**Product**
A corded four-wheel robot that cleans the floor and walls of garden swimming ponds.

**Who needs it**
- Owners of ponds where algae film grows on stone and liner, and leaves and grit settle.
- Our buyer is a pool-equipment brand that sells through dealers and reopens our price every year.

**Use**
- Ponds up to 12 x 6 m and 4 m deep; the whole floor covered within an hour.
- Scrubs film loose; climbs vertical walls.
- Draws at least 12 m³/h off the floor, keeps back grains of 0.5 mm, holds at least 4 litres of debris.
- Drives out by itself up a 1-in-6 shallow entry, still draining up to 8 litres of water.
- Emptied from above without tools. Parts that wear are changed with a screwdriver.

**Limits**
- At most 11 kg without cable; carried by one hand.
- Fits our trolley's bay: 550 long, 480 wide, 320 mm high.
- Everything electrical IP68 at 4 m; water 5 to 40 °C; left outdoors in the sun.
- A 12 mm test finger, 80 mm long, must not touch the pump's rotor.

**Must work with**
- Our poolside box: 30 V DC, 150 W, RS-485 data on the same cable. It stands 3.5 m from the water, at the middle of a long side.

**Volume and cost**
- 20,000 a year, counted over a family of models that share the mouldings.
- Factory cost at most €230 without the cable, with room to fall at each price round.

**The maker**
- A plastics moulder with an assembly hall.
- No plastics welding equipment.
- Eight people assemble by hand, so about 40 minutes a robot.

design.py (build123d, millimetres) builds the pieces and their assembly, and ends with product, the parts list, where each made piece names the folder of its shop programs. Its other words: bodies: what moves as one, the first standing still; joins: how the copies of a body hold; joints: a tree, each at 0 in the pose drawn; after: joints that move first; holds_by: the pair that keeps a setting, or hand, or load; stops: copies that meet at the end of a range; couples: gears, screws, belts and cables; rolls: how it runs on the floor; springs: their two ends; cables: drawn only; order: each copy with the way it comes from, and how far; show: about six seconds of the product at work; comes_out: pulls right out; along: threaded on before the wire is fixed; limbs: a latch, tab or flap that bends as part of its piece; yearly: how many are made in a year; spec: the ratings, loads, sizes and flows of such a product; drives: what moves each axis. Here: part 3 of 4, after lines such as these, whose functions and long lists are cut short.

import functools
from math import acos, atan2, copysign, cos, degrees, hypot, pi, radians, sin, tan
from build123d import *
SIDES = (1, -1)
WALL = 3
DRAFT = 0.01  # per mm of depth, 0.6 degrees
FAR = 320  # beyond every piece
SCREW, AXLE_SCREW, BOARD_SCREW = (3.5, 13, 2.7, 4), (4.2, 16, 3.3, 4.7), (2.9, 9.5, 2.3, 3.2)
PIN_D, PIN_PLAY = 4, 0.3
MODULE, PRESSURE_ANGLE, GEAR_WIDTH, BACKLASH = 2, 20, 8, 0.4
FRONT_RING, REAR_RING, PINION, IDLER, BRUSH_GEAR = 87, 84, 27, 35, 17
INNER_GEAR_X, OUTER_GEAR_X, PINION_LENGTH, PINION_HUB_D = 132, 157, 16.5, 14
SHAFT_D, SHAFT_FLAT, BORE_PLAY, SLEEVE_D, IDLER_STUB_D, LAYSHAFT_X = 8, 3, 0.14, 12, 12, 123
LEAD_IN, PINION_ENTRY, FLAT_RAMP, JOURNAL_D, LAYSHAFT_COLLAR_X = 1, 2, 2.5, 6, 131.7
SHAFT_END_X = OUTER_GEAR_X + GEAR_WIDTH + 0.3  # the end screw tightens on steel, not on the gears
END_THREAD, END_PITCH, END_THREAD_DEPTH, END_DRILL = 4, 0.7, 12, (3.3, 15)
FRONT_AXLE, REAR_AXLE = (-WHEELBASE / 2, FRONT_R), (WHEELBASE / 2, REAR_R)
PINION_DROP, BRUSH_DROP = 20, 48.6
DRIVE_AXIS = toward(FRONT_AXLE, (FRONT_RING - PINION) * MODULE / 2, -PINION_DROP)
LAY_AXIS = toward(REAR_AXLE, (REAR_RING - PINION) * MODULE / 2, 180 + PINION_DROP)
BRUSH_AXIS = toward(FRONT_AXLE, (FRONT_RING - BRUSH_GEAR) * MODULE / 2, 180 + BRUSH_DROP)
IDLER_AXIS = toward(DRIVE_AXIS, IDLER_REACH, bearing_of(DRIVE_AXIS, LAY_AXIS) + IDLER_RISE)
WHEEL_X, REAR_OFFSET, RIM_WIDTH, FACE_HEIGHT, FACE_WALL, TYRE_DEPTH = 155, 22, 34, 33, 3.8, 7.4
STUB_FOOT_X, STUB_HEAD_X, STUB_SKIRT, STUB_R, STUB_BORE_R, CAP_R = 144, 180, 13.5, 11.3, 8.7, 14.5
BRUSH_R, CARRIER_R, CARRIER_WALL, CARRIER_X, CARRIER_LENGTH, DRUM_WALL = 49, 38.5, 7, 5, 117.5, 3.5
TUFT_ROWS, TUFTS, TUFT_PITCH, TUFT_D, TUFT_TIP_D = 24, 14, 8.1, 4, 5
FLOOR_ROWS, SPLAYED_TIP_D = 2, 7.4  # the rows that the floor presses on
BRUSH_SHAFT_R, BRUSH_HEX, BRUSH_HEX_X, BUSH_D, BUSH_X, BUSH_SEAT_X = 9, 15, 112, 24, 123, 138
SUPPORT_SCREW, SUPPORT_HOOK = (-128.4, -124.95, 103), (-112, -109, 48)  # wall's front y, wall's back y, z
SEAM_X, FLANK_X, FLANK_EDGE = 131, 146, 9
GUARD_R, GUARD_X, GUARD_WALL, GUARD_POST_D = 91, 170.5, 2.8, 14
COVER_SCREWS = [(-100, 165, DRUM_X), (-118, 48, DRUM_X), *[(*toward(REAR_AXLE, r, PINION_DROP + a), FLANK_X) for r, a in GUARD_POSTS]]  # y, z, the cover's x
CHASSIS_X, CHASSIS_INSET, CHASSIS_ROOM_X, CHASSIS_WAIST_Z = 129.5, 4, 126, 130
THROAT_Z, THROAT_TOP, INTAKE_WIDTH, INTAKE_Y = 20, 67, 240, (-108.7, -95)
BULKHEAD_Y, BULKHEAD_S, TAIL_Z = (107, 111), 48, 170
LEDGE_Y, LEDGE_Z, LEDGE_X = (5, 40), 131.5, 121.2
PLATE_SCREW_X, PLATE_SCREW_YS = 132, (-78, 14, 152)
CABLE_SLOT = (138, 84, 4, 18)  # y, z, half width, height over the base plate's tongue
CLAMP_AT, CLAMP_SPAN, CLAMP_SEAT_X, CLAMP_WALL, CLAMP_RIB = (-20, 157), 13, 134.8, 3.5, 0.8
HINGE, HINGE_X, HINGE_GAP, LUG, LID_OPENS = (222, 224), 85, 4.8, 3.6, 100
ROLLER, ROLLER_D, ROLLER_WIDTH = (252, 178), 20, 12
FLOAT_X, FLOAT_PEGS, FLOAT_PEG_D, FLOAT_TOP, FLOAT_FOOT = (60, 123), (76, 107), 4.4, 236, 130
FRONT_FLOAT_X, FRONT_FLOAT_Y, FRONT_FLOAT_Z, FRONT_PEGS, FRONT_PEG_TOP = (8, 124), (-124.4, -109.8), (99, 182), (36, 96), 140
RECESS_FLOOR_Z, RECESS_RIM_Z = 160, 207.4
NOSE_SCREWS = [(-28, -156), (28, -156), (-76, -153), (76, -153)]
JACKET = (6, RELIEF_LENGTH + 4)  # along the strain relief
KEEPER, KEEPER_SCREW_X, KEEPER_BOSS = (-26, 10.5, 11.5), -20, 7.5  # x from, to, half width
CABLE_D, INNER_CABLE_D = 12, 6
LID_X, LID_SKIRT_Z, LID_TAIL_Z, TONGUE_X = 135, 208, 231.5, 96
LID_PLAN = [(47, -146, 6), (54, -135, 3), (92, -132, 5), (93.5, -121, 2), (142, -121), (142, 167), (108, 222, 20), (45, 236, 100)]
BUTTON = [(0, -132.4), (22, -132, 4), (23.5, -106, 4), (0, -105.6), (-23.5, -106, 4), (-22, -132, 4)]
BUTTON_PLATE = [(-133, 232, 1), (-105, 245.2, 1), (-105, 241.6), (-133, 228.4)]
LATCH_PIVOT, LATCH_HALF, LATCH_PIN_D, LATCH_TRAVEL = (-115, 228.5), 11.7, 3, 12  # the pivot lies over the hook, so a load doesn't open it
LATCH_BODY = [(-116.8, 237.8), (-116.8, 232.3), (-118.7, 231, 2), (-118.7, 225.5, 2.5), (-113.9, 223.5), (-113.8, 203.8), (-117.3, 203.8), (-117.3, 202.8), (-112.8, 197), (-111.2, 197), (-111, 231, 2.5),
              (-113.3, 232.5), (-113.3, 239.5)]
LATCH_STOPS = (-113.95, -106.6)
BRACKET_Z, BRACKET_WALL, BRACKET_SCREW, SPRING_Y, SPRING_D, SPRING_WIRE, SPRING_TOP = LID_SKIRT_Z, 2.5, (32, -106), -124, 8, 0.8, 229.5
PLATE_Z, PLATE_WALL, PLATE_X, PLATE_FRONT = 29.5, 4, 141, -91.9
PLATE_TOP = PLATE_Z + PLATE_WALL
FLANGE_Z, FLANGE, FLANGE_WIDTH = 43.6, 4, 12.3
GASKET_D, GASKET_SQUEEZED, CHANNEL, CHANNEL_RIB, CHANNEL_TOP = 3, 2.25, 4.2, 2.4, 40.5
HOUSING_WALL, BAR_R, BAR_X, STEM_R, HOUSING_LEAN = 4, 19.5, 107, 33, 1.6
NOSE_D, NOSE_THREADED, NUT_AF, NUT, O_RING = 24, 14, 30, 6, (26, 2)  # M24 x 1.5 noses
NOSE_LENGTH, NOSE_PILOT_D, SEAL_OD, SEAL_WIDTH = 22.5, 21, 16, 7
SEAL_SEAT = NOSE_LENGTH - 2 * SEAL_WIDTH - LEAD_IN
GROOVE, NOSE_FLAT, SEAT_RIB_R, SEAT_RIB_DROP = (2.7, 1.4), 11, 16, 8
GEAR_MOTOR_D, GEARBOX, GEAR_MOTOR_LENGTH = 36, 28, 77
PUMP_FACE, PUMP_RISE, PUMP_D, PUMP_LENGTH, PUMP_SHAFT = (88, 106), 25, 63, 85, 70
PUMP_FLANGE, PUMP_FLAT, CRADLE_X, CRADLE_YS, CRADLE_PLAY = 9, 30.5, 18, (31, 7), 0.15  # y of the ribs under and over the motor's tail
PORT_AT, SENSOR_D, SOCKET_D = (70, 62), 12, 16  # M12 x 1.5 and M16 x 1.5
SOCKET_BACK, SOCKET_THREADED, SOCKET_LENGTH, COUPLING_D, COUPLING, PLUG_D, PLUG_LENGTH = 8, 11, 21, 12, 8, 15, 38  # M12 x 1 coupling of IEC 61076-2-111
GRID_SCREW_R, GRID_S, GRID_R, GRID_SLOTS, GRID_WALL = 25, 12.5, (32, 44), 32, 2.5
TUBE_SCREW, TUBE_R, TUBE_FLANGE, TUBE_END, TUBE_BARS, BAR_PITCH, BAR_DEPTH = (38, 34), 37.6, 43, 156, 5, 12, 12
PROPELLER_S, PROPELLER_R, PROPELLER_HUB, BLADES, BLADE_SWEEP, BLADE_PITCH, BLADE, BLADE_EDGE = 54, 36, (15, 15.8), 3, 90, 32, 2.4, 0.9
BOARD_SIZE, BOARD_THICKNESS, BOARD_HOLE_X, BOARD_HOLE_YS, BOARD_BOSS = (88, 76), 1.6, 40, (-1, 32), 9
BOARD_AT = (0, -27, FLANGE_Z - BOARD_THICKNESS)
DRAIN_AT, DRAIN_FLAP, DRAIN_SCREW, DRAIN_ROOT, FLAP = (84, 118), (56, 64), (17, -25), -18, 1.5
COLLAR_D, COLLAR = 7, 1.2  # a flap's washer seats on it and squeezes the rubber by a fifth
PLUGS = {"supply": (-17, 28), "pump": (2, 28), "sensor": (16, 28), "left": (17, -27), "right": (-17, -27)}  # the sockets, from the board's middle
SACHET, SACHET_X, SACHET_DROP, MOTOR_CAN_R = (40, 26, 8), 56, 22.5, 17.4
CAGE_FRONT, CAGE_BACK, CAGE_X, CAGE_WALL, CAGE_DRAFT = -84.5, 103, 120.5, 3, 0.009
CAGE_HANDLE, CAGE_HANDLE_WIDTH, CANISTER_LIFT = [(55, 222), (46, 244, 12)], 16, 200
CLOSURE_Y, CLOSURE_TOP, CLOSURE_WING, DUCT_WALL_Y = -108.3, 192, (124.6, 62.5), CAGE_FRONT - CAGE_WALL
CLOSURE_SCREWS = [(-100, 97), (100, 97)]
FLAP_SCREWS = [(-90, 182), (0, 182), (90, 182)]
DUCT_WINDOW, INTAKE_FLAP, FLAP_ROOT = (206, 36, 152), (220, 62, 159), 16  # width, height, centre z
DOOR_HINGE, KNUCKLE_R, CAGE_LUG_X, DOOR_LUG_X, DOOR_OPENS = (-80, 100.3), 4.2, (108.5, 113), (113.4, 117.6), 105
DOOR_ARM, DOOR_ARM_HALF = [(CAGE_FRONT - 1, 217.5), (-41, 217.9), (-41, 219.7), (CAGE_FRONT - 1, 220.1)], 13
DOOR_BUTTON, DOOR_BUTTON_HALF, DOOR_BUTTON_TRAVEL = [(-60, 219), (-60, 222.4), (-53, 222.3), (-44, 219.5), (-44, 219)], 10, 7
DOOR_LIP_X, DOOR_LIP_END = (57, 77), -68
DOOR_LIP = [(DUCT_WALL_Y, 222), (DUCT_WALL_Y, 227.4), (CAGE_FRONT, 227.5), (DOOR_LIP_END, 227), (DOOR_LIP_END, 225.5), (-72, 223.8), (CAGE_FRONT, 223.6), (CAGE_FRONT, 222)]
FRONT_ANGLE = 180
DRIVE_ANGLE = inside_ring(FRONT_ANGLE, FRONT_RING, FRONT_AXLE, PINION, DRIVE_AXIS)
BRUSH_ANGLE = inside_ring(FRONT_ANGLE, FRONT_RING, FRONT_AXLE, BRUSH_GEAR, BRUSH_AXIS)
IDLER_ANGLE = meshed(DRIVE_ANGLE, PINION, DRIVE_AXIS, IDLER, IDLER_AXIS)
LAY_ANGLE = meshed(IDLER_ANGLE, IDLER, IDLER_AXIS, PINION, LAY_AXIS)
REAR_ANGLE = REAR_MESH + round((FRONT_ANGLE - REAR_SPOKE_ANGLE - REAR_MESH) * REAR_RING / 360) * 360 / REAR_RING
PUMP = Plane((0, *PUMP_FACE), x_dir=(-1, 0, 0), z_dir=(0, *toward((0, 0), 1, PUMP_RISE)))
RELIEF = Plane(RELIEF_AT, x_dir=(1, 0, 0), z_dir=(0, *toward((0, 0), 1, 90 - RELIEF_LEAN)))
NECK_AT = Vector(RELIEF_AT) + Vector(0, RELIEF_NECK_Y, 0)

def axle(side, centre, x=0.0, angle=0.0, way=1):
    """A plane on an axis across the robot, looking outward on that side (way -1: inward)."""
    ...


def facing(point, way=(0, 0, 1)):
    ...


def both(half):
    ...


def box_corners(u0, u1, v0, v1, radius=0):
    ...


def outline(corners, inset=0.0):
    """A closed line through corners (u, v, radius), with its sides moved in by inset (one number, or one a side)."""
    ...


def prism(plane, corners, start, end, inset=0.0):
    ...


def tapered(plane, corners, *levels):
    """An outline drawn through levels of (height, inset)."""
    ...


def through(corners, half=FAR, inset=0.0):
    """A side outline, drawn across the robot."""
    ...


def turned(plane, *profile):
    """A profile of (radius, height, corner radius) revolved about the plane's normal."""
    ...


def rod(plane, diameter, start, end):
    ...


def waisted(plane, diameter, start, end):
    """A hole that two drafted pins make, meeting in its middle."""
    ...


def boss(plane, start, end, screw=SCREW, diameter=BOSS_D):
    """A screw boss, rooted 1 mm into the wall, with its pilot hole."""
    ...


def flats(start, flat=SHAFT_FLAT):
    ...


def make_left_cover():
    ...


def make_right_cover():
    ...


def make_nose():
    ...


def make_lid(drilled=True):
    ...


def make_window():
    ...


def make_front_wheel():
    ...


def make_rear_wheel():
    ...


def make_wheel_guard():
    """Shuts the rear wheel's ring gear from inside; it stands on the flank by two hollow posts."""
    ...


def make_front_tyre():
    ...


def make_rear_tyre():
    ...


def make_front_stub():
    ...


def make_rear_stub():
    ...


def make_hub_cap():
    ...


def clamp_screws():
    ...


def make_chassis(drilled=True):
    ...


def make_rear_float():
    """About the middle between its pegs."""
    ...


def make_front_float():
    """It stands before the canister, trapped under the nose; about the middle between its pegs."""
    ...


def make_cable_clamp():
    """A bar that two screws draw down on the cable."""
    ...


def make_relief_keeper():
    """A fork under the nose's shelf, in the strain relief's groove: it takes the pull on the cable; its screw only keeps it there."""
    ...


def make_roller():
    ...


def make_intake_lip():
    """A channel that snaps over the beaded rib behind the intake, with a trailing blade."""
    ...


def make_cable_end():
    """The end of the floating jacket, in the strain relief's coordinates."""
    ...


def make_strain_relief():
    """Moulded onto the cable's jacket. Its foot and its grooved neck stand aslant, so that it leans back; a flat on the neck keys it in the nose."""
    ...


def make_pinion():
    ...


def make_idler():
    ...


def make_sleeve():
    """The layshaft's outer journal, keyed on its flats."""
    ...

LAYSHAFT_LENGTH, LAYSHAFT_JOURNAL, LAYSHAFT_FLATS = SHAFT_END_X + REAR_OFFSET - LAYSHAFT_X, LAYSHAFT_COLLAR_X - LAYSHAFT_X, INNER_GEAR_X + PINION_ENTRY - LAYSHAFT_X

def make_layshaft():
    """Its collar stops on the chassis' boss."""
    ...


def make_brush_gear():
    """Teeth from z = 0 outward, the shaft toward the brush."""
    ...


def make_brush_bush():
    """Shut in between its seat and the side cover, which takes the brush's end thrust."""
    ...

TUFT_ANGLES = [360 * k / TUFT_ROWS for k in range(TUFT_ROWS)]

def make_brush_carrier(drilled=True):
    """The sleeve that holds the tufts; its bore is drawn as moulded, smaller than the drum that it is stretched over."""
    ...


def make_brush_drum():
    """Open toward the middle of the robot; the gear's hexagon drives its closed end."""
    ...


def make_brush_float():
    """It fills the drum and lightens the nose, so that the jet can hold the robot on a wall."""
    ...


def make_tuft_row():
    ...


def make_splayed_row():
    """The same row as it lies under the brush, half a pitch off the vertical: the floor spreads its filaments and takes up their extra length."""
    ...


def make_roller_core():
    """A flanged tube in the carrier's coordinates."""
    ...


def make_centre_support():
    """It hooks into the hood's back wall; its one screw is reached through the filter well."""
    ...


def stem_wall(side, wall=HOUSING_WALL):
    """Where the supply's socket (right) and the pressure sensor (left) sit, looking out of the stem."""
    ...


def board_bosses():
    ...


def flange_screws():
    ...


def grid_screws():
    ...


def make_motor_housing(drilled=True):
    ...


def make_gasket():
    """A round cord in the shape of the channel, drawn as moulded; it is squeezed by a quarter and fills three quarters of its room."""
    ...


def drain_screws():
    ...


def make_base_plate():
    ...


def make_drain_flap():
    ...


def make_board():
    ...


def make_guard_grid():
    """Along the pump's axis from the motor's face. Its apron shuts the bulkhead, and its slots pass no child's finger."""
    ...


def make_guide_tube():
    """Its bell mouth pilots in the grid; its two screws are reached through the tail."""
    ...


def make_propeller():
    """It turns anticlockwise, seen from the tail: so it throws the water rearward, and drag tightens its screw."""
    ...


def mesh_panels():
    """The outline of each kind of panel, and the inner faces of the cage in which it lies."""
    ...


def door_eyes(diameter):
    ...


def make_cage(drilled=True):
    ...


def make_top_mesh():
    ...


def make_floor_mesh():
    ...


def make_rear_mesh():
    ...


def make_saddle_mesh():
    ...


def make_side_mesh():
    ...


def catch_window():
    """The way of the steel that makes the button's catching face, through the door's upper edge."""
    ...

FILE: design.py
def make_duct_wall(drilled=True):
    """The canister's door. It hangs on two pins at the floor, and a button on a springy arm holds it shut."""
    (width, high, centre), (y, z) = DUCT_WINDOW, DOOR_HINGE
    across = lambda x0, x1, end: tapered(Plane.XZ, box_corners(x0, x1, 0, FAR), (2 - CAGE_FRONT, 0), (-end, DRAFT * (end - CAGE_FRONT + 2)))
    knuckle = [(CAGE_FRONT - 1, z - KNUCKLE_R - 0.1), (y + KNUCKLE_R, z - KNUCKLE_R + 0.1, KNUCKLE_R), (y + KNUCKLE_R, z + KNUCKLE_R - 0.1, KNUCKLE_R), (CAGE_FRONT - 1, z + KNUCKLE_R + 0.1)]
    with BuildPart() as wall:
        with BuildSketch(Plane.XZ.offset(-CAGE_FRONT)):
            add(Face(outline(box_corners(-CAGE_X, CAGE_X, THROAT_TOP, 223.5))))
            with Locations((0, centre)):
                with GridLocations((width + 4) / 3, 0, 3, 1):
                    RectangleRounded((width - 8) / 3, high, 4, mode=Mode.SUBTRACT)
            with Locations(*CLOSURE_SCREWS, *FLAP_SCREWS):
                Circle(SCREW[3] / 2, mode=Mode.SUBTRACT)
        extrude(amount=CAGE_WALL)
        add([turned(facing((x, CAGE_FRONT, height), (0, 1, 0)), (SCREW[3] / 2, -1), (COLLAR_D / 2, -1), (COLLAR_D / 2, COLLAR), (SCREW[3] / 2, COLLAR)) for x, height in FLAP_SCREWS])
        for side in SIDES:
            add(tapered(Plane.XZ, box_corners(side * (DOOR_ARM_HALF + 2), side * 110, 218.2, 220.2), (-CAGE_FRONT + 1, 0), (-CAGE_FRONT - 5, 0.2)))
            add(through(knuckle) & across(side * DOOR_LUG_X[0], side * DOOR_LUG_X[1], y + 5))
            # A lip laps over the cage beside each leg of the handle, so that the cage's top stays down on the button when it is carried
            add(through(DOOR_LIP) & tapered(Plane.XZ, box_corners(side * DOOR_LIP_X[0], side * DOOR_LIP_X[1], 0, FAR), (-DUCT_WALL_Y, 0.05), (-CAGE_FRONT, 0), (-DOOR_LIP_END, 0.2)))
        add(through(DOOR_ARM) & across(-DOOR_ARM_HALF, DOOR_ARM_HALF, -40))
        add(through(DOOR_BUTTON) & across(-DOOR_BUTTON_HALF - 0.2, DOOR_BUTTON_HALF + 0.2, -40))
        add(catch_window(), mode=Mode.SUBTRACT)
        if drilled:
            add(door_eyes(PIN_D + PIN_PLAY), mode=Mode.SUBTRACT)
    return wall.part


def closure_body(wall):
    return tapered(Plane.XZ, box_corners(-CAGE_X, CAGE_X, THROAT_TOP - 20, CLOSURE_TOP, 4), (-DUCT_WALL_Y - bool(wall), wall), (-CLOSURE_Y - wall, wall + 0.3))


def closure_mouth(past=0.0):
    """The duct is open below, and sits on the throat's sloping sill."""
    return through([(CLOSURE_Y - 1, 40), (CLOSURE_Y - 1, 59.6), (-95.6, 60), (-88.6, THROAT_TOP), (-80, THROAT_TOP + 0.2), (-80, 40)], inset=-past)


def make_closure():
    with BuildPart() as closure:
        add(closure_body(0))
        # Two wings shut the throat beside the duct
        add(tapered(Plane.XZ, box_corners(-CLOSURE_WING[0], CLOSURE_WING[0], 50, CLOSURE_WING[1]), (-DUCT_WALL_Y, -0.1), (-CLOSURE_Y, 0.15)))
        add(closure_body(CAGE_WALL), mode=Mode.SUBTRACT)
        add(closure_mouth(), mode=Mode.SUBTRACT)
        add([boss(facing((x, 0, z), (0, 1, 0)), CLOSURE_Y + CAGE_WALL, DUCT_WALL_Y) for x, z in CLOSURE_SCREWS + FLAP_SCREWS])
    return closure.part


def make_intake_flap():
    width, high, centre = INTAKE_FLAP
    with BuildPart() as flap:
        with BuildSketch():
            RectangleRounded(width, high, 5)
            with Locations(*[(x, z - centre) for x, z in FLAP_SCREWS]):
                Circle(COLLAR_D / 2 + 0.1, mode=Mode.SUBTRACT)
        extrude(amount=FLAP)
    return flap.part


def make_latch():
    with BuildPart() as latch:
        for side in SIDES:
            add(tapered(Plane.YZ, BUTTON_PLATE, (0, 0), (side * 24, 0.35)) & prism(Plane.XY, BUTTON, 220, 250))
            add(tapered(Plane.YZ, LATCH_BODY, (0, -0.06), (side * LATCH_HALF, 0.06)))
        add(turned(facing((0, SPRING_Y, 0)), (0, SPRING_TOP - 3), (SPRING_D / 2 - 1.6, SPRING_TOP - 3), (SPRING_D / 2 - 1.1, SPRING_TOP), (SPRING_D / 2 + 0.3, SPRING_TOP), (SPRING_D / 2 + 0.3, SPRING_TOP + 1.5), (1.8, SPRING_TOP + 2), (1.8, SPRING_TOP + 4.5), (0, SPRING_TOP + 4.5)))
        add(waisted(axle(1, LATCH_PIVOT), LATCH_PIN_D + 0.15, -LATCH_HALF, LATCH_HALF), mode=Mode.SUBTRACT)
    return latch.part


def make_latch_bracket(drilled=True):
    """Its plate also shuts the hollow of the lid's front edge, where the pump would draw in water."""
    top, (y, z) = BRACKET_Z + BRACKET_WALL, LATCH_PIVOT
    with BuildPart() as bracket:
        with BuildSketch(Plane.XY.offset(BRACKET_Z)):
            add(Face(outline(both([(TONGUE_X - 1, -150), (TONGUE_X - 1, -113.5, 2), (BRACKET_SCREW[0] + 8, -113.5, 4), (BRACKET_SCREW[0] + 5, -101, 3)]))))
            add(Face(outline(both(LID_PLAN), WALL + 0.3)), mode=Mode.INTERSECT)
            add(Face(outline(box_corners(-LATCH_HALF - 0.3, LATCH_HALF + 0.3, *LATCH_STOPS))), mode=Mode.SUBTRACT)
            with Locations(*[(side * BRACKET_SCREW[0], BRACKET_SCREW[1]) for side in SIDES]):
                Circle(SCREW[3] / 2, mode=Mode.SUBTRACT)
        extrude(amount=BRACKET_WALL)
        add(turned(facing((0, SPRING_Y, 0)), (0, top - 1), (SPRING_D / 2 - 1.1, top - 1), (SPRING_D / 2 - 1.5, top + 4), (1.2, top + 4), (1.1, top), (0, top)))
        for side in SIDES:
            add(tapered(Plane.XY, box_corners(side * (LATCH_HALF + 2), side * (TONGUE_X - 6), y - 1.6, y + 0.4), (top - 1, 0), (top + 5, 0.15)))
            cheek = through([(y - 7, top - 1), (y - 4, z + 4.2, 3.5), (y + 4, z + 4.2, 3.5), (y + 11, top - 1)])
            add(cheek & tapered(Plane.XY, box_corners(*sorted((side * (LATCH_HALF + 0.3), side * (LATCH_HALF + 3.5))), -140, -90), (top - 1, 0), (z + 5, 0.25)))
        if drilled:
            add(rod(axle(1, LATCH_PIVOT), LATCH_PIN_D - 0.05, -20, 20), mode=Mode.SUBTRACT)
    return bracket.part


SPRING_FITTED = SPRING_TOP - BRACKET_Z - BRACKET_WALL


def make_spring():
    with BuildPart() as spring:
        with BuildSketch():
            Circle(SPRING_D / 2)
            Circle(SPRING_D / 2 - SPRING_WIRE, mode=Mode.SUBTRACT)
        extrude(amount=SPRING_FITTED)
    return spring.part


# ---------------------------------------------------------------- bought parts


def motor_case(body):
    """A motor behind z = 0 with its nose: the O-ring's groove, a thread, a pilot, and the bore of two lip seals with grease between them."""
    groove, pilot, bore = O_RING[0] / 2, NOSE_PILOT_D / 2, SEAL_OD / 2
    with BuildPart() as case:
        with BuildSketch(Plane.XZ):
            add(Face(outline([*body, (groove + GROOVE[0], 0), (groove + GROOVE[0], -GROOVE[1]), (groove, -GROOVE[1]), (groove, 0), (NOSE_D / 2, 0), (NOSE_D / 2, NOSE_THREADED - 1.5), (pilot, NOSE_THREADED),
                              (pilot, NOSE_LENGTH - 0.3), (pilot - 0.3, NOSE_LENGTH), (bore + 0.4, NOSE_LENGTH), (bore, NOSE_LENGTH - LEAD_IN),
                              (bore, SEAL_SEAT), (SHAFT_D / 2 + 0.04, SEAL_SEAT), (SHAFT_D / 2 + 0.04, -20), (0, -20)])))
        revolve(axis=Axis.Z)
    return case.part


def make_gear_motor():
    """Two flats on its nose key it in the housing's wall, and the pilot sits in the chassis."""
    radius = GEAR_MOTOR_D / 2
    with BuildPart() as motor:
        add(motor_case([(0, -GEAR_MOTOR_LENGTH), (6, -GEAR_MOTOR_LENGTH), (6, 3 - GEAR_MOTOR_LENGTH), (MOTOR_CAN_R, 3 - GEAR_MOTOR_LENGTH, 1.5), (MOTOR_CAN_R, -GEARBOX), (radius, -GEARBOX), (radius, 0)]))
        add(flats(0, NOSE_FLAT), mode=Mode.SUBTRACT)
    return motor.part


def make_pump_motor():
    """Two flats on its flange key it between the housing's pads."""
    radius, can = PUMP_D / 2, PUMP_D / 2 - 0.5
    with BuildPart() as motor:
        add(motor_case([(0, -PUMP_LENGTH), (12, -PUMP_LENGTH), (13, 4 - PUMP_LENGTH), (radius, 4 - PUMP_LENGTH, 2), (radius, 12 - PUMP_LENGTH), (can, 12 - PUMP_LENGTH), (can, -PUMP_FLANGE), (radius, -PUMP_FLANGE), (radius, 0, 2)]))
        add(flats(-PUMP_FLANGE, PUMP_FLAT), mode=Mode.SUBTRACT)
    return motor.part


def motor_shaft(flat, end):
    """Its flats run out in ramps, up which the seals' lips slide."""
    with BuildPart() as shaft:
        add(turned(Plane.XY, (0, -19.8), (SHAFT_D / 2, -19.8), (SHAFT_D / 2, end - 0.5), (SHAFT_D / 2 - 0.5, end), (END_THREAD / 2, end), (END_THREAD / 2, end - END_THREAD_DEPTH), (0, end - END_THREAD_DEPTH)))
        for side in SIDES:
            ramp = [(SHAFT_FLAT, end + 1), (SHAFT_FLAT, flat), (SHAFT_FLAT + 2, flat - 2 * FLAT_RAMP), (SHAFT_FLAT + 2, end + 1)]
            add(prism(Plane.XZ, [(side * x, z) for x, z in ramp], -SHAFT_D, SHAFT_D), mode=Mode.SUBTRACT)
    return shaft.part


def make_drive_shaft():
    return motor_shaft(INNER_GEAR_X + PINION_ENTRY + LEAD_IN - BAR_X, SHAFT_END_X - BAR_X)


def make_pump_shaft():
    return motor_shaft(PROPELLER_S + LEAD_IN, PUMP_SHAFT)


def make_lip_seal():
    shaft, rim = SHAFT_D / 2, SEAL_OD / 2 + 0.17
    with BuildPart() as seal:
        with BuildSketch(Plane.XZ):
            add(Face(outline([(shaft + 0.8, 0), (rim - 0.4, 0), (rim, 0.6), (rim, SEAL_WIDTH), (rim - 1.1, SEAL_WIDTH), (rim - 1.1, 2), (shaft + 1.7, 2), (shaft + 1.9, 6.5), (shaft + 1, 6.5), (shaft, 5), (shaft + 0.8, 2.2), (shaft, 0.8)])))
        revolve(axis=Axis.Z)
    return seal.part


def make_o_ring():
    with BuildPart() as ring:
        Torus((O_RING[0] + O_RING[1]) / 2, O_RING[1] / 2)
    return ring.part


def nut(thread, across, high):
    with BuildPart() as part:
        with BuildSketch():
            RegularPolygon(across / 2, 6, major_radius=False)
            Circle(thread / 2, mode=Mode.SUBTRACT)
        extrude(amount=high)
    return part.part


def make_socket():
    """Fitted from inside; z = 0 is the face of its collar. Its pins and key aren't drawn"""
    mouth = SOCKET_LENGTH - COUPLING
    with BuildPart() as socket:
        add(turned(Plane.XY, (0, -SOCKET_BACK), (6.5, -SOCKET_BACK), (6.5, -1), (SOCKET_D / 2, -1), (SOCKET_D / 2, SOCKET_THREADED), (COUPLING_D / 2, SOCKET_THREADED),
                   (COUPLING_D / 2, SOCKET_LENGTH), (4.15, SOCKET_LENGTH), (4.15, mouth), (0, mouth)))
        add(Pos(0, 0, -4) * nut(COUPLING_D, 19, 4))
    return socket.part


def make_plug():
    """Moulded onto the cable; z = 0 is the socket's mouth. Its coupling nut is drawn in one with it"""
    radius = PLUG_D / 2
    with BuildPart() as plug:
        with BuildSketch(Plane.XZ):
            add(Face(outline([(0, 0.2 - COUPLING), (4, 0.2 - COUPLING), (4, 0), (COUPLING_D / 2, 0), (COUPLING_D / 2, -COUPLING), (radius, -COUPLING, 0.5), (radius, 4), (radius - 0.5, 4),
                              (radius - 0.5, PLUG_LENGTH - 12, 3), (4.5, PLUG_LENGTH, 1), (0, PLUG_LENGTH)])))
        revolve(axis=Axis.Z)
    return plug.part


def make_pressure_sensor():
    with BuildPart() as sensor:
        add(turned(Plane.XY, (0, -9), (SENSOR_D / 2, -9), (SENSOR_D / 2, 9), (2, 9), (2, 7), (0, 7)))
        add(nut(SENSOR_D - 1, 16, 6))
    return sensor.part


def make_sachet():
    """Stuck under a gear motor's can."""
    with BuildPart() as sachet:
        Box(*SACHET, align=(Align.CENTER, Align.CENTER, Align.MIN))
        fillet(sachet.edges(), 2.5)
        add(rod(facing((0, 0, SACHET_DROP), (1, 0, 0)), 2 * MOTOR_CAN_R, -FAR, FAR), mode=Mode.SUBTRACT)
    return sachet.part


def pan_screw(diameter, length, head, high, point):
    with BuildPart() as screw:
        with BuildSketch(Plane.XZ):
            add(Face(outline([(0, -length), (diameter / 2 - point / 2, -length), (diameter / 2, point - length), (diameter / 2, 0), (head / 2, 0), (head / 2, high, high / 2), (0, high)])))
        revolve(axis=Axis.Z)
        with BuildSketch(Plane.XY.offset(high)):
            Rectangle(head / 2, head / 8)
            Rectangle(head / 8, head / 2)
        extrude(amount=-high / 2, mode=Mode.SUBTRACT)
    return screw.part


def tapping_screw(screw):
    return pan_screw(*screw[:2], 1.9 * screw[0], 0.83 * screw[0], 0.8 * screw[0])


WASHER = (4.3, 12, 1)


def make_washer():
    with BuildPart() as washer:
        with BuildSketch():
            Circle(WASHER[1] / 2)
            Circle(WASHER[0] / 2, mode=Mode.SUBTRACT)
        extrude(amount=WASHER[2])
    return washer.part


def dowel(diameter, length):
    """Its knurl isn't drawn"""
    with BuildPart() as pin:
        Cylinder(diameter / 2, length, align=(Align.CENTER, Align.CENTER, Align.MIN))
        chamfer(pin.edges().filter_by(GeomType.CIRCLE), diameter / 10)
    return pin.part


# ---------------------------------------------------------------- assembly

UP, DOWN, BACK, AHEAD, ALONG_PUMP = (0, 0, 1), (0, 0, -1), (0, 1, 0), (0, -1, 0), tuple(PUMP.z_dir)
AXLES = [(FRONT_AXLE, 0), (REAR_AXLE, REAR_OFFSET)]
SHAFT_ENDS = [(DRIVE_AXIS, 0, DRIVE_ANGLE), (LAY_AXIS, REAR_OFFSET, LAY_ANGLE)]
MOTOR_FACES = [*[axle(side, DRIVE_AXIS, BAR_X, DRIVE_ANGLE) for side in SIDES], PUMP]
STACK_ENDS = [*[axle(side, centre, SHAFT_END_X + offset) for centre, offset, _ in SHAFT_ENDS for side in SIDES], PUMP.offset(PUMP_SHAFT)]
FLAP_SEATS = [*[facing((x, y, PLATE_Z - COLLAR), DOWN) for x, y in drain_screws()], *[facing((x, CAGE_FRONT + COLLAR, z), BACK) for x, z in FLAP_SCREWS]]
BRUSHES = [axle(side, BRUSH_AXIS, CARRIER_X, BRUSH_ANGLE) for side in SIDES]
TUFT_PLACES = {side: [axle(side, BRUSH_AXIS, CARRIER_X, 270 - 180 / TUFT_ROWS + angle) for angle in TUFT_ANGLES] for side in SIDES}
MESH_FACES = {name: faces for name, (_, faces) in mesh_panels().items()}


def at(plane, piece):
    return plane.location * piece

if __name__ == "__main__":
    screw, axle_screw, board_screw = (tapping_screw(s) for s in (SCREW, AXLE_SCREW, BOARD_SCREW))
    shaft_screw, washer, nose_nut = pan_screw(END_THREAD, 10, 8, 3.1, 0.5), make_washer(), nut(NOSE_D, NUT_AF, NUT)
    hinge_pin, roller_pin, latch_pin = dowel(PIN_D, 12), dowel(PIN_D, 20), dowel(LATCH_PIN_D, 30)
    front_wheel, rear_wheel, front_tyre, rear_tyre = make_front_wheel(), make_rear_wheel(), make_front_tyre(), make_rear_tyre()
    front_stub, rear_stub, hub_cap, guard, roller = make_front_stub(), make_rear_stub(), make_hub_cap(), make_wheel_guard(), make_roller()
    front_float, rear_float, brush_float, side_mesh = make_front_float(), make_rear_float(), make_brush_float(), make_side_mesh()
    pinion, idler, sleeve, layshaft, brush_gear, brush_bush = make_pinion(), make_idler(), make_sleeve(), make_layshaft(), make_brush_gear(), make_brush_bush()
    carrier, drum, core, free_row, splayed_row, drain_flap = make_brush_carrier(), make_brush_drum(), make_roller_core(), make_tuft_row(), make_splayed_row(), make_drain_flap()
    gear_motor, drive_shaft, lip_seal, o_ring = make_gear_motor(), make_drive_shaft(), make_lip_seal(), make_o_ring()
    assembly = Compound(children=[
        Location() * make_chassis(),  # Chassis-1
        Location() * make_left_cover(),  # Left side cover-1
        Location() * make_right_cover(),  # Right side cover-1
        *[at(axle(side, REAR_AXLE, GUARD_X, PINION_DROP), guard) for side in SIDES],  # Wheel guard
        *[at(axle(side, (y, z), x + 2.5 * (x == FLANK_X)), screw) for side in SIDES for y, z, x in COVER_SCREWS],  # Cover screw
        Location() * make_nose(),  # Nose-1
        *[Pos(x, y, RECESS_FLOOR_Z) * screw for x, y in NOSE_SCREWS],  # Nose screw
        at(RELIEF, make_strain_relief()),  # Strain relief-1
        at(RELIEF, make_cable_end()),  # Cable end-1
        Pos(NECK_AT - Vector(0, 0, WALL)) * make_relief_keeper(),  # Relief keeper-1
        Pos(NECK_AT + Vector(KEEPER_SCREW_X, 0, 0)) * board_screw,  # Keeper screw-1
        at(axle(-1, CLAMP_AT, CLAMP_SEAT_X, 90), make_cable_clamp()),  # Cable clamp-1
        *[at(axle(-1, centre, CLAMP_SEAT_X + CLAMP_WALL), board_screw) for centre in clamp_screws()],  # Clamp screw
        *[Pos(side * sum(FLOAT_X) / 2, 0, 0) * rear_float for side in SIDES],  # Rear float
        *[Pos(side * sum(FRONT_FLOAT_X) / 2, 0, 0) * front_float for side in SIDES],  # Front float
        Location() * make_intake_lip(),  # Intake lip-1
        *[at(axle(side, ROLLER, HINGE_X), roller) for side in SIDES],  # Tail roller
        *[at(axle(side, ROLLER, HINGE_X - 10), roller_pin) for side in SIDES],  # Roller pin
        Location() * make_lid(),  # Lid-1
        Location() * make_window(),  # Window-1
        *[at(axle(side, HINGE, HINGE_X - 6), hinge_pin) for side in SIDES],  # Hinge pin
        Location() * make_latch(),  # Latch button-1
        Location() * make_latch_bracket(),  # Latch bracket-1
        at(axle(1, LATCH_PIVOT, -15), latch_pin),  # Latch pin-1
        Pos(0, SPRING_Y, BRACKET_Z + BRACKET_WALL) * make_spring(),  # Latch spring-1
        *[at(facing((side * BRACKET_SCREW[0], BRACKET_SCREW[1], BRACKET_Z), DOWN), screw) for side in SIDES],  # Bracket screw
        *[at(axle(side, FRONT_AXLE, WHEEL_X, FRONT_ANGLE), front_wheel) for side in SIDES],  # Front wheel
        *[at(axle(side, REAR_AXLE, WHEEL_X + REAR_OFFSET, REAR_ANGLE), rear_wheel) for side in SIDES],  # Rear wheel
        *[at(axle(side, FRONT_AXLE, WHEEL_X, FRONT_ANGLE), front_tyre) for side in SIDES],  # Front tyre
        *[at(axle(side, REAR_AXLE, WHEEL_X + REAR_OFFSET, FRONT_ANGLE), rear_tyre) for side in SIDES],  # Rear tyre
        *[at(axle(side, FRONT_AXLE, STUB_FOOT_X), front_stub) for side in SIDES],  # Front stub axle
        *[at(axle(side, REAR_AXLE, STUB_FOOT_X), rear_stub) for side in SIDES],  # Rear stub axle
        *[at(axle(side, centre, STUB_FOOT_X + WALL), axle_screw) for centre, _ in AXLES for side in SIDES],  # Axle screw
        *[at(axle(side, centre, STUB_HEAD_X + offset + 0.3 + WALL), hub_cap) for centre, offset in AXLES for side in SIDES],  # Hub cap
        *[at(axle(side, centre, INNER_GEAR_X, angle), pinion) for centre, _, angle in SHAFT_ENDS for side in SIDES],  # Pinion
        *[at(axle(side, centre, OUTER_GEAR_X + GEAR_WIDTH + offset, angle, -1), pinion) for centre, offset, angle in SHAFT_ENDS for side in SIDES],  # Pinion
        *[at(axle(side, IDLER_AXIS, INNER_GEAR_X, IDLER_ANGLE), idler) for side in SIDES],  # Idler gear
        *[at(axle(side, LAY_AXIS, LAYSHAFT_X, LAY_ANGLE), layshaft) for side in SIDES],  # Layshaft
        *[at(axle(side, LAY_AXIS, INNER_GEAR_X + PINION_LENGTH, LAY_ANGLE), sleeve) for side in SIDES],  # Layshaft sleeve
        *[at(end, washer) for end in STACK_ENDS],  # Shaft washer
        *[at(end.offset(WASHER[2]), shaft_screw) for end in STACK_ENDS],  # Shaft screw
        *[at(axle(side, BRUSH_AXIS, OUTER_GEAR_X, BRUSH_ANGLE), brush_gear) for side in SIDES],  # Brush gear
        *[at(axle(side, BRUSH_AXIS, BUSH_X), brush_bush) for side in SIDES],  # Brush bush
        *[at(axle(side, BRUSH_AXIS, BRUSH_HEX_X + WALL), axle_screw) for side in SIDES],  # Brush screw
        *[at(TUFT_PLACES[side][0], carrier) for side in SIDES],  # Brush carrier
        *[at(place, drum) for place in BRUSHES],  # Brush drum
        *[at(place, core) for place in BRUSHES],  # Roller core
        *[at(place, brush_float) for place in BRUSHES],  # Brush float
        *[at(place, free_row) for side in SIDES for place in TUFT_PLACES[side][FLOOR_ROWS:]],  # Bristle row
        *[at(place, splayed_row) for side in SIDES for place in TUFT_PLACES[side][:FLOOR_ROWS]],  # Splayed bristle row
        Location() * make_centre_support(),  # Centre support-1
        at(facing((0, *SUPPORT_SCREW[1:]), BACK), board_screw),  # Support screw-1
        Location() * make_base_plate(),  # Base plate-1
        *[at(facing((side * PLATE_SCREW_X, y, PLATE_Z), DOWN), screw) for side in SIDES for y in PLATE_SCREW_YS],  # Plate screw
        *[Pos(side * DRAIN_AT[0], DRAIN_AT[1], PLATE_Z - FLAP) * drain_flap for side in SIDES],  # Drain flap
        *[at(seat, washer) for seat in FLAP_SEATS],  # Flap washer
        *[at(seat.offset(WASHER[2]), screw) for seat in FLAP_SEATS],  # Flap screw
        Pos(0, 0, PLATE_TOP + GASKET_SQUEEZED / 2) * make_gasket(),  # Housing gasket-1
        Location() * make_motor_housing(),  # Motor housing-1
        *[Pos(x, y, FLANGE_Z + FLANGE) * screw for x, y in flange_screws()],  # Flange screw
        Pos(BOARD_AT) * make_board(),  # Control board-1
        *[at(facing(place.offset(-BOARD_THICKNESS).origin, DOWN), board_screw) for place in board_bosses()],  # Board screw
        Pos(SACHET_X, DRIVE_AXIS[0], DRIVE_AXIS[1] - SACHET_DROP) * make_sachet(),  # Desiccant sachet-1
        *[at(axle(side, DRIVE_AXIS, BAR_X), gear_motor) for side in SIDES],  # Gear motor
        *[at(face, drive_shaft) for face in MOTOR_FACES[:2]],  # Gear motor output
        at(PUMP, make_pump_motor()),  # Pump motor-1
        at(PUMP, make_pump_shaft()),  # Pump motor shaft-1
        *[at(face.offset(SEAL_SEAT + k * SEAL_WIDTH), lip_seal) for face in MOTOR_FACES for k in (0, 1)],  # Lip seal
        *[at(face.offset(-GROOVE[1] / 2), o_ring) for face in MOTOR_FACES],  # Nose O-ring
        *[at(face.offset(HOUSING_WALL), nose_nut) for face in MOTOR_FACES],  # Output nut
        at(stem_wall(-1, 0), make_socket()),  # Supply socket-1
        at(stem_wall(-1), nut(SOCKET_D, 19, 4)),  # Socket nut-1
        at(stem_wall(-1, SOCKET_LENGTH), make_plug()),  # Supply plug-1
        at(stem_wall(1), make_pressure_sensor()),  # Pressure sensor-1
        at(stem_wall(1, -4), nut(SENSOR_D, 17, 4)),  # Locknut-1
        at(PUMP, make_guard_grid()),  # Guard grid-1
        *[at(place.offset(GRID_S + GRID_WALL), board_screw) for place in grid_screws()],  # Grid screw
        at(PUMP.offset(PROPELLER_S), make_propeller()),  # Pump impeller-1
        at(PUMP, make_guide_tube()),  # Guide tube-1
        *[PUMP.location * Pos(side * TUBE_SCREW[0], TUBE_SCREW[1], BULKHEAD_S + 2 * WALL) * screw for side in SIDES],  # Tube screw
        Location() * make_cage(),  # Canister cage-1
        at(MESH_FACES["top"][0], make_top_mesh()),  # Top mesh-1
        at(MESH_FACES["floor"][0], make_floor_mesh()),  # Floor mesh-1
        at(MESH_FACES["rear"][0], make_rear_mesh()),  # Rear mesh-1
        at(MESH_FACES["saddle"][0], make_saddle_mesh()),  # Saddle mesh-1
        *[at(face, side_mesh) for face in MESH_FACES["side"]],  # Side mesh
        *[at(axle(side, DOOR_HINGE, DOOR_LUG_X[1] - 11), hinge_pin) for side in SIDES],  # Door pin
        Location() * make_duct_wall(),  # Duct wall-1
        Location() * make_closure(),  # Canister closure-1
        at(Plane((0, CAGE_FRONT + FLAP, INTAKE_FLAP[2]), x_dir=(1, 0, 0), z_dir=AHEAD), make_intake_flap()),  # Intake flap-1
        *[at(facing((x, CAGE_FRONT, z), BACK), screw) for x, z in CLOSURE_SCREWS],  # Closure screw
    ])


def copies(name, *numbers):
    return [f"{name}-{n}" for n in numbers]


def first(name, count):
    return copies(name, *range(1, count + 1))


def bristle_rows(n):
    """The rows of one roller, in the order of their places."""
    return [copy for name, count in (("Splayed bristle row", FLOOR_ROWS), ("Bristle row", TUFT_ROWS - FLOOR_ROWS)) for copy in first(name, n * count)[-count:]]


def put(names, way, travel=40):
    return {"put": [names] if isinstance(names, str) else names, "from": list(way), "travel": travel}


def group(name, base, *steps):
    return {"group": name, "steps": [{"put": [base] if isinstance(base, str) else base}, *steps]}


def made(name, material, finish, **more):
    return {name: {"folder": name.lower().replace(" ", "_"), "material": material, "finish": finish, **more}}


def stainless(name, **more):
    return {"bought": name, "material": "stainless steel 316", "finish": "stainless steel", **more}


def thread(male, diameter, pitch, start, end):
    return {"male": male, "d": diameter, "pitch": pitch, "from": [0, 0, start], "to": [0, 0, end]}


def hinge(name, centre, x, on="chassis", **more):
    return {"name": name, "type": "hinge", "on": on, "moves": name, "at": [x, *centre], "axis": [1, 0, 0], **more}


def motor_group(name, n, case, shaft):
    way = tuple(MOTOR_FACES[n - 1].z_dir)
    return group(name, [case, shaft], put(f"Lip seal-{2 * n - 1}", way, 80), put(f"Lip seal-{2 * n}", way, 80), put(f"Nose O-ring-{n}", way, 80))


def slid_in(name, way, travel):
    """A motor comes up through the housing's open side, then slides its nose through the wall."""
    return {"put": ["@" + name], "path": [[-travel * v for v in way], [0, 0, -110]]}


def lead(diameter, finish, *points):
    return {"d": diameter, "finish": finish, "through": [["chassis", list(point), list(way)] for point, way in points]}


HANDS = [(1, 1, "left"), (2, -1, "right")]
GREEN, GREY, BLACK, WHITE, RUBBER = "#c3d1c7 plastic", "#8b8990 plastic", "#1c1c1e plastic", "#eeeeea plastic", "black rubber"
POM, GLASS_PP, FOAM = "acetal (POM)", "PP-GF30", "#5b6fa8 plastic"
GEAR_MOTOR = "brushed DC gear motor 36 mm, 24 V 19 W, 60 rpm, 1.3 N m, two 688 ball bearings at the output, suppressed, thermal cut-out 110 C, flange and M24 nose in stainless 316"
PUMP_MOTOR = "brushed DC pump motor 63 mm, 24 V 50 W, 2850 rpm, 0.17 N m, two 608 ball bearings, suppressed, thermal cut-out 110 C, flange and M24 nose in stainless 316"
CABLE = "floating cable 18 m, 2 x 0.75 + 2 x 0.25 mm2, TPE jacket 12 mm, with swivel"
NOSE_THREAD = [thread(True, NOSE_D, 1.5, 1, NOSE_THREADED)]
end_thread = lambda end: [thread(False, END_THREAD, END_PITCH, end, end - END_THREAD_DEPTH)]
plugged = lambda name, x=0: Vector(BOARD_AT) + Vector(PLUGS[name][0] + x, PLUGS[name][1], BOARD_THICKNESS + 7)
CLAMPED = Vector(-(CHASSIS_X + CLAMP_RIB + CLAMP_SEAT_X) / 2, *CLAMP_AT)
SOCKET_PLANE, SENSOR_PLANE = stem_wall(-1, 0), stem_wall(1)
CORES = [(-1, "red plastic"), (1, "black plastic")]
SUPPLY_CORES = [(-1.5, 1.3, "white plastic"), (-0.5, 1.3, "blue plastic"), (0.5, 1.8, "black plastic"), (1.5, 1.8, "red plastic")]
MESHES = ["Top mesh-1", "Floor mesh-1", "Rear mesh-1", "Saddle mesh-1", "Side mesh-1", "Side mesh-2"]

product = {
    "name": "Corded four-wheel underwater pond and pool cleaning robot",
    "yearly": 20000,  # the mouldings serve a family of models
    "pieces": {
        **made("Chassis", "ASA", GREEN), **made("Left side cover", "ASA", GREEN), **made("Right side cover", "ASA", GREEN), **made("Nose", "ASA", GREEN),
        **made("Lid", "ASA", GREEN), **made("Window", "PC", "#3c3e44 clear"), **made("Latch button", "ASA", "#b9b7c0 plastic"), **made("Latch bracket", POM, BLACK),
        **made("Latch spring", "stainless steel 304", "stainless steel"), **made("Strain relief", "TPE", RUBBER), **made("Cable clamp", POM, BLACK), **made("Relief keeper", POM, BLACK),
        **made("Front float", "foam", FOAM), **made("Rear float", "foam", FOAM), **made("Brush float", "foam", FOAM), **made("Intake lip", "TPE", RUBBER), **made("Tail roller", POM, BLACK),
        **made("Front wheel", "ASA", GREY), **made("Rear wheel", "ASA", GREY), **made("Front tyre", "TPU", "#0e0e10 plastic"), **made("Rear tyre", "TPU", "#0e0e10 plastic"),
        **made("Front stub axle", POM, WHITE), **made("Rear stub axle", POM, WHITE), **made("Hub cap", "PP", GREY), **made("Wheel guard", "ASA", BLACK),
        **made("Pinion", POM, WHITE), **made("Idler gear", POM, WHITE), **made("Layshaft sleeve", POM, WHITE),
        **made("Layshaft", "stainless steel 316", "stainless steel", threads=end_thread(LAYSHAFT_LENGTH)),
        **made("Brush gear", POM, WHITE), **made("Brush bush", "HDPE", BLACK), **made("Brush carrier", "TPU", "#45474f plastic"), **made("Brush drum", "PP", BLACK), **made("Roller core", "PP", BLACK),
        **made("Centre support", "ASA", GREEN), **made("Base plate", GLASS_PP, BLACK), **made("Motor housing", GLASS_PP, BLACK),
        **made("Housing gasket", "rubber EPDM", RUBBER), **made("Drain flap", "rubber EPDM", RUBBER), **made("Control board", "FR4", "green"),
        **made("Guard grid", "PP", GREY), **made("Guide tube", "PP", GREY), **made("Pump impeller", GLASS_PP, BLACK),
        **made("Canister cage", "PP", BLACK), **made("Duct wall", "PP", BLACK), **made("Canister closure", "PP", BLACK),
        **made("Intake flap", "rubber EPDM", RUBBER),
        **{name: piece for panel in MESH_FACES for name, piece in made(f"{panel.title()} mesh", "fabric", "dark grey fabric").items()},
        **{name: {"bought": f"14 tufts of PA 6.12 brush filament 0.15 mm, stapled{state}", "material": "PA6", "finish": "#12b562 plastic", "grams": 2.2}
           for name, state in (("Bristle row", ""), ("Splayed bristle row", ", as they lie on the floor"))},
        # All of a motor that is wet is stainless, and its shaft is hard-coated and ground under the seals. The dry, plated can is drawn in one with the flange
        "Gear motor": stainless(GEAR_MOTOR, grams=390, threads=NOSE_THREAD),
        "Gear motor output": stainless(GEAR_MOTOR, grams=28, threads=end_thread(SHAFT_END_X - BAR_X)),
        "Pump motor": stainless(PUMP_MOTOR, grams=1150, threads=NOSE_THREAD),
        "Pump motor shaft": stainless(PUMP_MOTOR, grams=32, threads=end_thread(PUMP_SHAFT)),
        "Lip seal": {"bought": "rotary shaft seal 8 x 16 x 7, pressure type BABSL, 5 bar, nbr, stainless spring", "material": "rubber NBR", "finish": RUBBER, "grams": 2},
        "Nose O-ring": {"bought": "ORING 26x2", "material": "rubber NBR", "finish": RUBBER},
        "Output nut": stainless("thin nut M24 x 1.5, hexagon 30, A4", grams=16, threads=[thread(False, NOSE_D, 1.5, 0, NUT)]),  # 6 N m, with thread lock
        "Cable end": {"bought": CABLE, "material": "TPE", "finish": "#6f6b6c rubber", "grams": 5},
        # The sealing rings of socket and sensor are drawn in one with their bodies
        "Supply socket": stainless("panel connector M12 T-coded, 4 poles, 12 A, IP68, potted, rear mount M16 x 1.5, with sealing ring and leads", grams=22,
                                   threads=[thread(True, SOCKET_D, 1.5, 0, SOCKET_THREADED), thread(True, COUPLING_D, 1, SOCKET_THREADED, SOCKET_LENGTH)]),
        "Socket nut": stainless("thin nut M16 x 1.5, hexagon 19, A4", grams=4, threads=[thread(False, SOCKET_D, 1.5, 0, 4)]),
        "Supply plug": {"bought": "moulded cable plug M12 T-coded, 4 poles, 12 A, IP68, coupling nut in stainless 316", "material": "stainless steel 316", "finish": BLACK, "grams": 16, "threads": [thread(False, COUPLING_D, 1, -COUPLING, 0)]},
        "Pressure sensor": stainless("water pressure sensor 0 to 1 bar, 5 V, M12 x 1.5, with sealing ring", grams=20, threads=[thread(True, SENSOR_D, 1.5, 0, -9)]),
        "Locknut": {"bought": "nylon locknut M12 x 1.5", "material": "PA6", "finish": BLACK, "grams": 1, "threads": [thread(False, SENSOR_D, 1.5, 0, 4)]},
        "Desiccant sachet": {"bought": "self-adhesive silica gel sachet 5 g", "finish": WHITE, "grams": 6},
        **{f"{name} washer": stainless("large washer ISO7093 M4, 12 x 1, A4", grams=0.8) for name in ("Shaft", "Flap")},
        "Shaft screw": stainless("ISO7045 M4x10"),  # with thread lock
        **{f"{name} pin": stainless(f"dowel pin {size}, knurled at one end, A4", grams=grams) for name, size, grams in (("Hinge", "4 x 12", 1.2), ("Door", "4 x 12", 1.2), ("Roller", "4 x 20", 2), ("Latch", "3 x 30", 1.7))},
        **{f"{name} screw": stainless("TAPPING 3.5x13") for name in ("Cover", "Nose", "Bracket", "Plate", "Flap", "Flange", "Tube", "Closure")},
        **{f"{name} screw": stainless("TAPPING 4.2x16") for name in ("Axle", "Brush")},
        **{f"{name} screw": stainless("TAPPING 2.9x9.5") for name in ("Board", "Clamp", "Keeper", "Grid", "Support")},
    },
    "bodies": {
        "chassis": ["Chassis-1"],
        **{name: members for n, _, hand in HANDS for name, members in {
            f"{hand} front wheel": [f"Front wheel-{n}", f"Front tyre-{n}"],
            f"{hand} rear wheel": [f"Rear wheel-{n}", f"Rear tyre-{n}"],
            f"{hand} drive": [f"Gear motor output-{n}", *copies("Pinion", n, n + 4), f"Shaft washer-{n}", f"Shaft screw-{n}"],
            f"{hand} idler": [f"Idler gear-{n}"],
            f"{hand} layshaft": [f"Layshaft-{n}", f"Layshaft sleeve-{n}", *copies("Pinion", n + 2, n + 6), f"Shaft washer-{n + 2}", f"Shaft screw-{n + 2}"],
            f"{hand} brush": [f"Brush gear-{n}", f"Brush screw-{n}", f"Brush carrier-{n}", f"Brush drum-{n}", f"Roller core-{n}", f"Brush float-{n}", *bristle_rows(n)],
            f"{hand} tail roller": [f"Tail roller-{n}"]}.items()},
        "pump": ["Pump motor shaft-1", "Pump impeller-1", "Shaft washer-5", "Shaft screw-5"],
        "lid": ["Lid-1", "Window-1", "Latch bracket-1", "Latch pin-1", "Latch spring-1", *first("Bracket screw", 2)],
        "latch": ["Latch button-1"],
        "canister": ["Canister cage-1", *MESHES, *first("Door pin", 2)],
        "door": ["Duct wall-1", "Canister closure-1", "Intake flap-1", *first("Closure screw", 2), *copies("Flap washer", 5, 6, 7), *copies("Flap screw", 5, 6, 7)],
    },
    "joins": [
        *[[f"{a}-{n}", f"{b}-{n}", "press"] for n in (1, 2) for a, b in (("Front tyre", "Front wheel"), ("Rear tyre", "Rear wheel"), ("Roller core", "Brush drum"), ("Brush carrier", "Brush drum"))],
        *[[f"Lip seal-{2 * n + k}", motor, "press"] for n, motor in enumerate(("Gear motor-1", "Gear motor-2", "Pump motor-1")) for k in (1, 2)],
        *[[f"Hub cap-{n + k}", f"{end} stub axle-{n}", "snap"] for n in (1, 2) for k, end in ((0, "Front"), (2, "Rear"))],
        *[[f"{name}-{n}", "Chassis-1", "press"] for n in (1, 2) for name in ("Brush bush", "Front float", "Rear float", "Hinge pin", "Roller pin")],
        # Each tuft is held by a wire staple that bites into its hole
        *[[row, f"Brush carrier-{n}", "press"] for n in (1, 2) for row in bristle_rows(n)],
        *[[mesh, "Canister cage-1", "overmould"] for mesh in MESHES], *[[pin, "Canister cage-1", "press"] for pin in first("Door pin", 2)],
        ["Latch pin-1", "Latch bracket-1", "press"], ["Window-1", "Lid-1", "glue"], ["Cable end-1", "Strain relief-1", "overmould"],
        ["Intake lip-1", "Chassis-1", "snap"], ["Desiccant sachet-1", "Gear motor-1", "glue"],
    ],
    "joints": [
        *[joint for _, side, hand in HANDS for joint in (
            hinge(f"{hand} front wheel", FRONT_AXLE, side * (WHEEL_X + 15)), hinge(f"{hand} rear wheel", REAR_AXLE, side * (WHEEL_X + 15 + REAR_OFFSET)),
            hinge(f"{hand} drive", DRIVE_AXIS, side * BAR_X), hinge(f"{hand} idler", IDLER_AXIS, side * (INNER_GEAR_X + 4)), hinge(f"{hand} layshaft", LAY_AXIS, side * FLANK_X),
            hinge(f"{hand} brush", BRUSH_AXIS, side * CHASSIS_X), hinge(f"{hand} tail roller", ROLLER, side * HINGE_X))],
        {"name": "pump", "type": "hinge", "on": "chassis", "moves": "pump", "at": [0, *PUMP_FACE], "axis": ALONG_PUMP},
        {**hinge("lid", HINGE, 0), "axis": [-1, 0, 0], "range": [0, LID_OPENS], "after": {"latch": LATCH_TRAVEL}},
        hinge("latch", LATCH_PIVOT, 0, "lid", range=[0, LATCH_TRAVEL]),
        # The canister rests on its ledges and the shut lid holds it down; a hand lifts it out
        {"name": "canister", "type": "slide", "on": "chassis", "moves": "canister", "at": [0, 0, LEDGE_Z], "axis": UP, "range": [0, CANISTER_LIFT], "comes_out": True, "holds_by": "hand", "after": {"latch": LATCH_TRAVEL, "lid": LID_OPENS}},
        hinge("door", DOOR_HINGE, 0, "canister", range=[0, DOOR_OPENS], holds_by=["Duct wall-1", "Canister cage-1"],
              after={"latch": LATCH_TRAVEL, "lid": LID_OPENS, "canister": CANISTER_LIFT, "door button": DOOR_BUTTON_TRAVEL}),
    ],
    "stops": [{"joint": "lid", "at": LID_OPENS, "between": ["Lid-1", "Chassis-1"]}, {"joint": "door", "at": DOOR_OPENS, "between": ["Duct wall-1", "Canister cage-1"]},
              *[{"joint": "latch", "at": at_, "between": ["Latch button-1", "Latch bracket-1"]} for at_ in (0, LATCH_TRAVEL)]],
    "couples": [couple for n, _, hand in HANDS for couple in (
        {"follows": f"{hand} drive", "drive": f"{hand} front wheel", "ratio": FRONT_RING / PINION, "between": [f"Pinion-{n + 4}", f"Front wheel-{n}"]},
        {"follows": f"{hand} brush", "drive": f"{hand} front wheel", "ratio": FRONT_RING / BRUSH_GEAR, "between": [f"Brush gear-{n}", f"Front wheel-{n}"]},
        {"follows": f"{hand} idler", "drive": f"{hand} drive", "ratio": -PINION / IDLER, "between": [f"Idler gear-{n}", f"Pinion-{n}"]},
        {"follows": f"{hand} layshaft", "drive": f"{hand} idler", "ratio": -IDLER / PINION, "between": [f"Pinion-{n + 2}", f"Idler gear-{n}"]},
        {"follows": f"{hand} rear wheel", "drive": f"{hand} layshaft", "ratio": PINION / REAR_RING, "between": [f"Rear wheel-{n}", f"Pinion-{n + 6}"]})],
    "drives": [
        *[{"joint": f"{hand} front wheel", "by": [f"Gear motor-{n}", f"Gear motor output-{n}"], "rated": 3.8, "peak": 10, "speed": 110} for n, _, hand in HANDS],
        {"joint": "pump", "by": ["Pump motor-1", "Pump motor shaft-1"], "rated": 0.17, "peak": 0.35, "speed": 17100},
    ],
    "rolls": {"along": AHEAD, "wheels": [[f"{hand} {end.lower()} wheel", f"{end} tyre-{n}"] for n, _, hand in HANDS for end in ("Front", "Rear")]},
    "springs": [{"copy": "Latch spring-1", "from": ["lid", [0, SPRING_Y, BRACKET_Z + BRACKET_WALL]], "to": ["latch", [0, SPRING_Y, SPRING_TOP]]}],
    "limbs": [{"name": "intake flap", "of": "Intake flap-1", "box": [[-INTAKE_FLAP[0] / 2 - 1, -INTAKE_FLAP[1] / 2 - 1, -1], [INTAKE_FLAP[0] / 2 + 1, FLAP_ROOT, FLAP + 1]],
               "at": [0, CAGE_FRONT + FLAP / 2, INTAKE_FLAP[2] + FLAP_ROOT], "axis": [1, 0, 0], "range": [0, 60]},
              {"name": "door button", "of": "Duct wall-1", "box": [[-DOOR_ARM_HALF - 1, CAGE_FRONT + 0.5, DOOR_ARM[0][1] - 1], [DOOR_ARM_HALF + 1, DOOR_ARM[1][0] + 1, DOOR_BUTTON[1][1] + 1]],
               "at": [0, CAGE_FRONT + 0.5, (DOOR_ARM[0][1] + DOOR_ARM[3][1]) / 2], "axis": [-1, 0, 0], "range": [0, DOOR_BUTTON_TRAVEL]},
              *[{"name": f"{hand} drain flap", "of": f"Drain flap-{n}", "box": [[-DRAIN_FLAP[0] / 2 - 1, DRAIN_ROOT, -1], [DRAIN_FLAP[0] / 2 + 1, DRAIN_FLAP[1] / 2 + 1, FLAP + 1]],
                 "at": [side * DRAIN_AT[0], DRAIN_AT[1] + DRAIN_ROOT, PLATE_Z - FLAP / 2], "axis": [-1, 0, 0], "range": [0, 25]} for n, side, hand in HANDS]],
    # Rails: 30 V, 5 A from the poolside box, whose stop button cuts it and which trips on a short, through the floating cable, the sealed plug and socket J1 (data A and B, minus, plus);
    #   behind it a 4 A fuse for the pump, and a 2.5 A fuse for all else. Each motor has a thermal cut-out of its own, for what draws too little to blow a fuse.
    #   5 V, 30 mA from regulator U1 for the pressure sensor and the gate driver; 3.3 V, 50 mA from U6 for the controller, the gyroscope and the transceiver.
    # Left and right gear motor (24 V by PWM, 0.8 A, limited to 2 A): bridges U3 and U4, sockets J2 and J3, a red and a black lead each.
    # Pump motor (24 V by PWM, 3.3 A): switch Q1 with its shunt, socket J4, a red and a black lead.
    # Pressure sensor: analogue input, socket J5, a three-core lead. The gyroscope is on the board. There are no brakes and no encoders.
    # Data: RS-485 by transceiver U8 on a twisted pair, which bears the 2 V that the motors' current drops in the minus core.
    # The leads in the housing have loops, so that they are plugged in while the board is held 50 mm clear.
    # The first two lines are one cable, whose floating jacket ends in the strain relief; of its 18 m, the rest and the swivel in it aren't drawn
    "cables": [
        lead(CABLE_D, "#6f6b6c rubber", (RELIEF.offset(JACKET[1]).origin, RELIEF.z_dir), ((-97, -149, 254), (-1, 0.1, 0.27)), ((-152, -143, 255), (-1, 0.08, -0.12)),
             ((-330, -133, 211), (-1, 0.02, -0.22)), ((-450, -131, 192), (-1, 0, -0.13))),
        lead(INNER_CABLE_D, "light grey rubber", (RELIEF.offset(JACKET[0]).origin, -RELIEF.z_dir), (RELIEF.offset(-3).origin + Vector(0.8, 0, 0), -RELIEF.z_dir), ((-79, -178, 151), (-1, 0, 0)), ((-118, -156, 152), (-0.8, 0.6, 0)),
             ((-135.5, -118, 150), BACK), (CLAMPED - Vector(0, 10, 0), BACK), (CLAMPED + Vector(0, 10, 0), BACK), ((-136, 100, 151), (0, 1, -0.15)), ((-138.5, CABLE_SLOT[0], 113), DOWN),
             ((-CHASSIS_X + 1.7, *CABLE_SLOT[:2]), (0.6, -0.15, -0.8)), ((-118, 98, 63), AHEAD), (SOCKET_PLANE.offset(SOCKET_LENGTH + PLUG_LENGTH).origin, -SOCKET_PLANE.z_dir)),
        *[lead(diameter, colour, (SOCKET_PLANE.offset(-SOCKET_BACK).origin + Vector(0, 0, 2 * k), -SOCKET_PLANE.z_dir), ((-20, 58, 51 + 2 * k), (-0.2, -1, -0.6)), ((-26, 30, 46 + 2 * k), AHEAD),
               (plugged("supply", 3 * k - 3) + Vector(0, 8, 10), (0.3, -1, 0.2)), (plugged("supply", 4 * k), DOWN)) for k, diameter, colour in SUPPLY_CORES],
        lead(3, "black plastic", (SENSOR_PLANE.offset(-9).origin, -SENSOR_PLANE.z_dir), ((19, 57, 49), (0.2, -1, -0.7)), ((26, 32, 44), AHEAD),
             (plugged("sensor", 4) + Vector(0, 10, 11), (-0.3, -1, 0.2)), (plugged("sensor"), DOWN)),
        *[lead(1.6, colour, ((side * (BAR_X - GEAR_MOTOR_LENGTH + 3), DRIVE_AXIS[0] + 10 * k, DRIVE_AXIS[1]), (-side, 0, 0)), ((side * (17 + 2 * k), -36, 73), (0, 1, -0.1)),
               ((side * (17 + 2 * k), -18, 67), DOWN), ((side * (17 + 2 * k), -40, 60), AHEAD), (plugged(hand, side * k), DOWN)) for _, side, hand in HANDS for k, colour in CORES],
        *[lead(1.8, colour, (PUMP.from_local_coords((-6 * k, 18, 4 - PUMP_LENGTH)), -PUMP.z_dir), ((3 * k, -42, 67), DOWN), ((3 * k, -12, 60), BACK), (plugged("pump", 2 * k), DOWN)) for k, colour in CORES],
    ],
    "order": [
        motor_group("pump motor", 3, "Pump motor-1", "Pump motor shaft-1"),
        *[motor_group(f"{hand} motor", n, f"Gear motor-{n}", f"Gear motor output-{n}") for n, _, hand in HANDS],
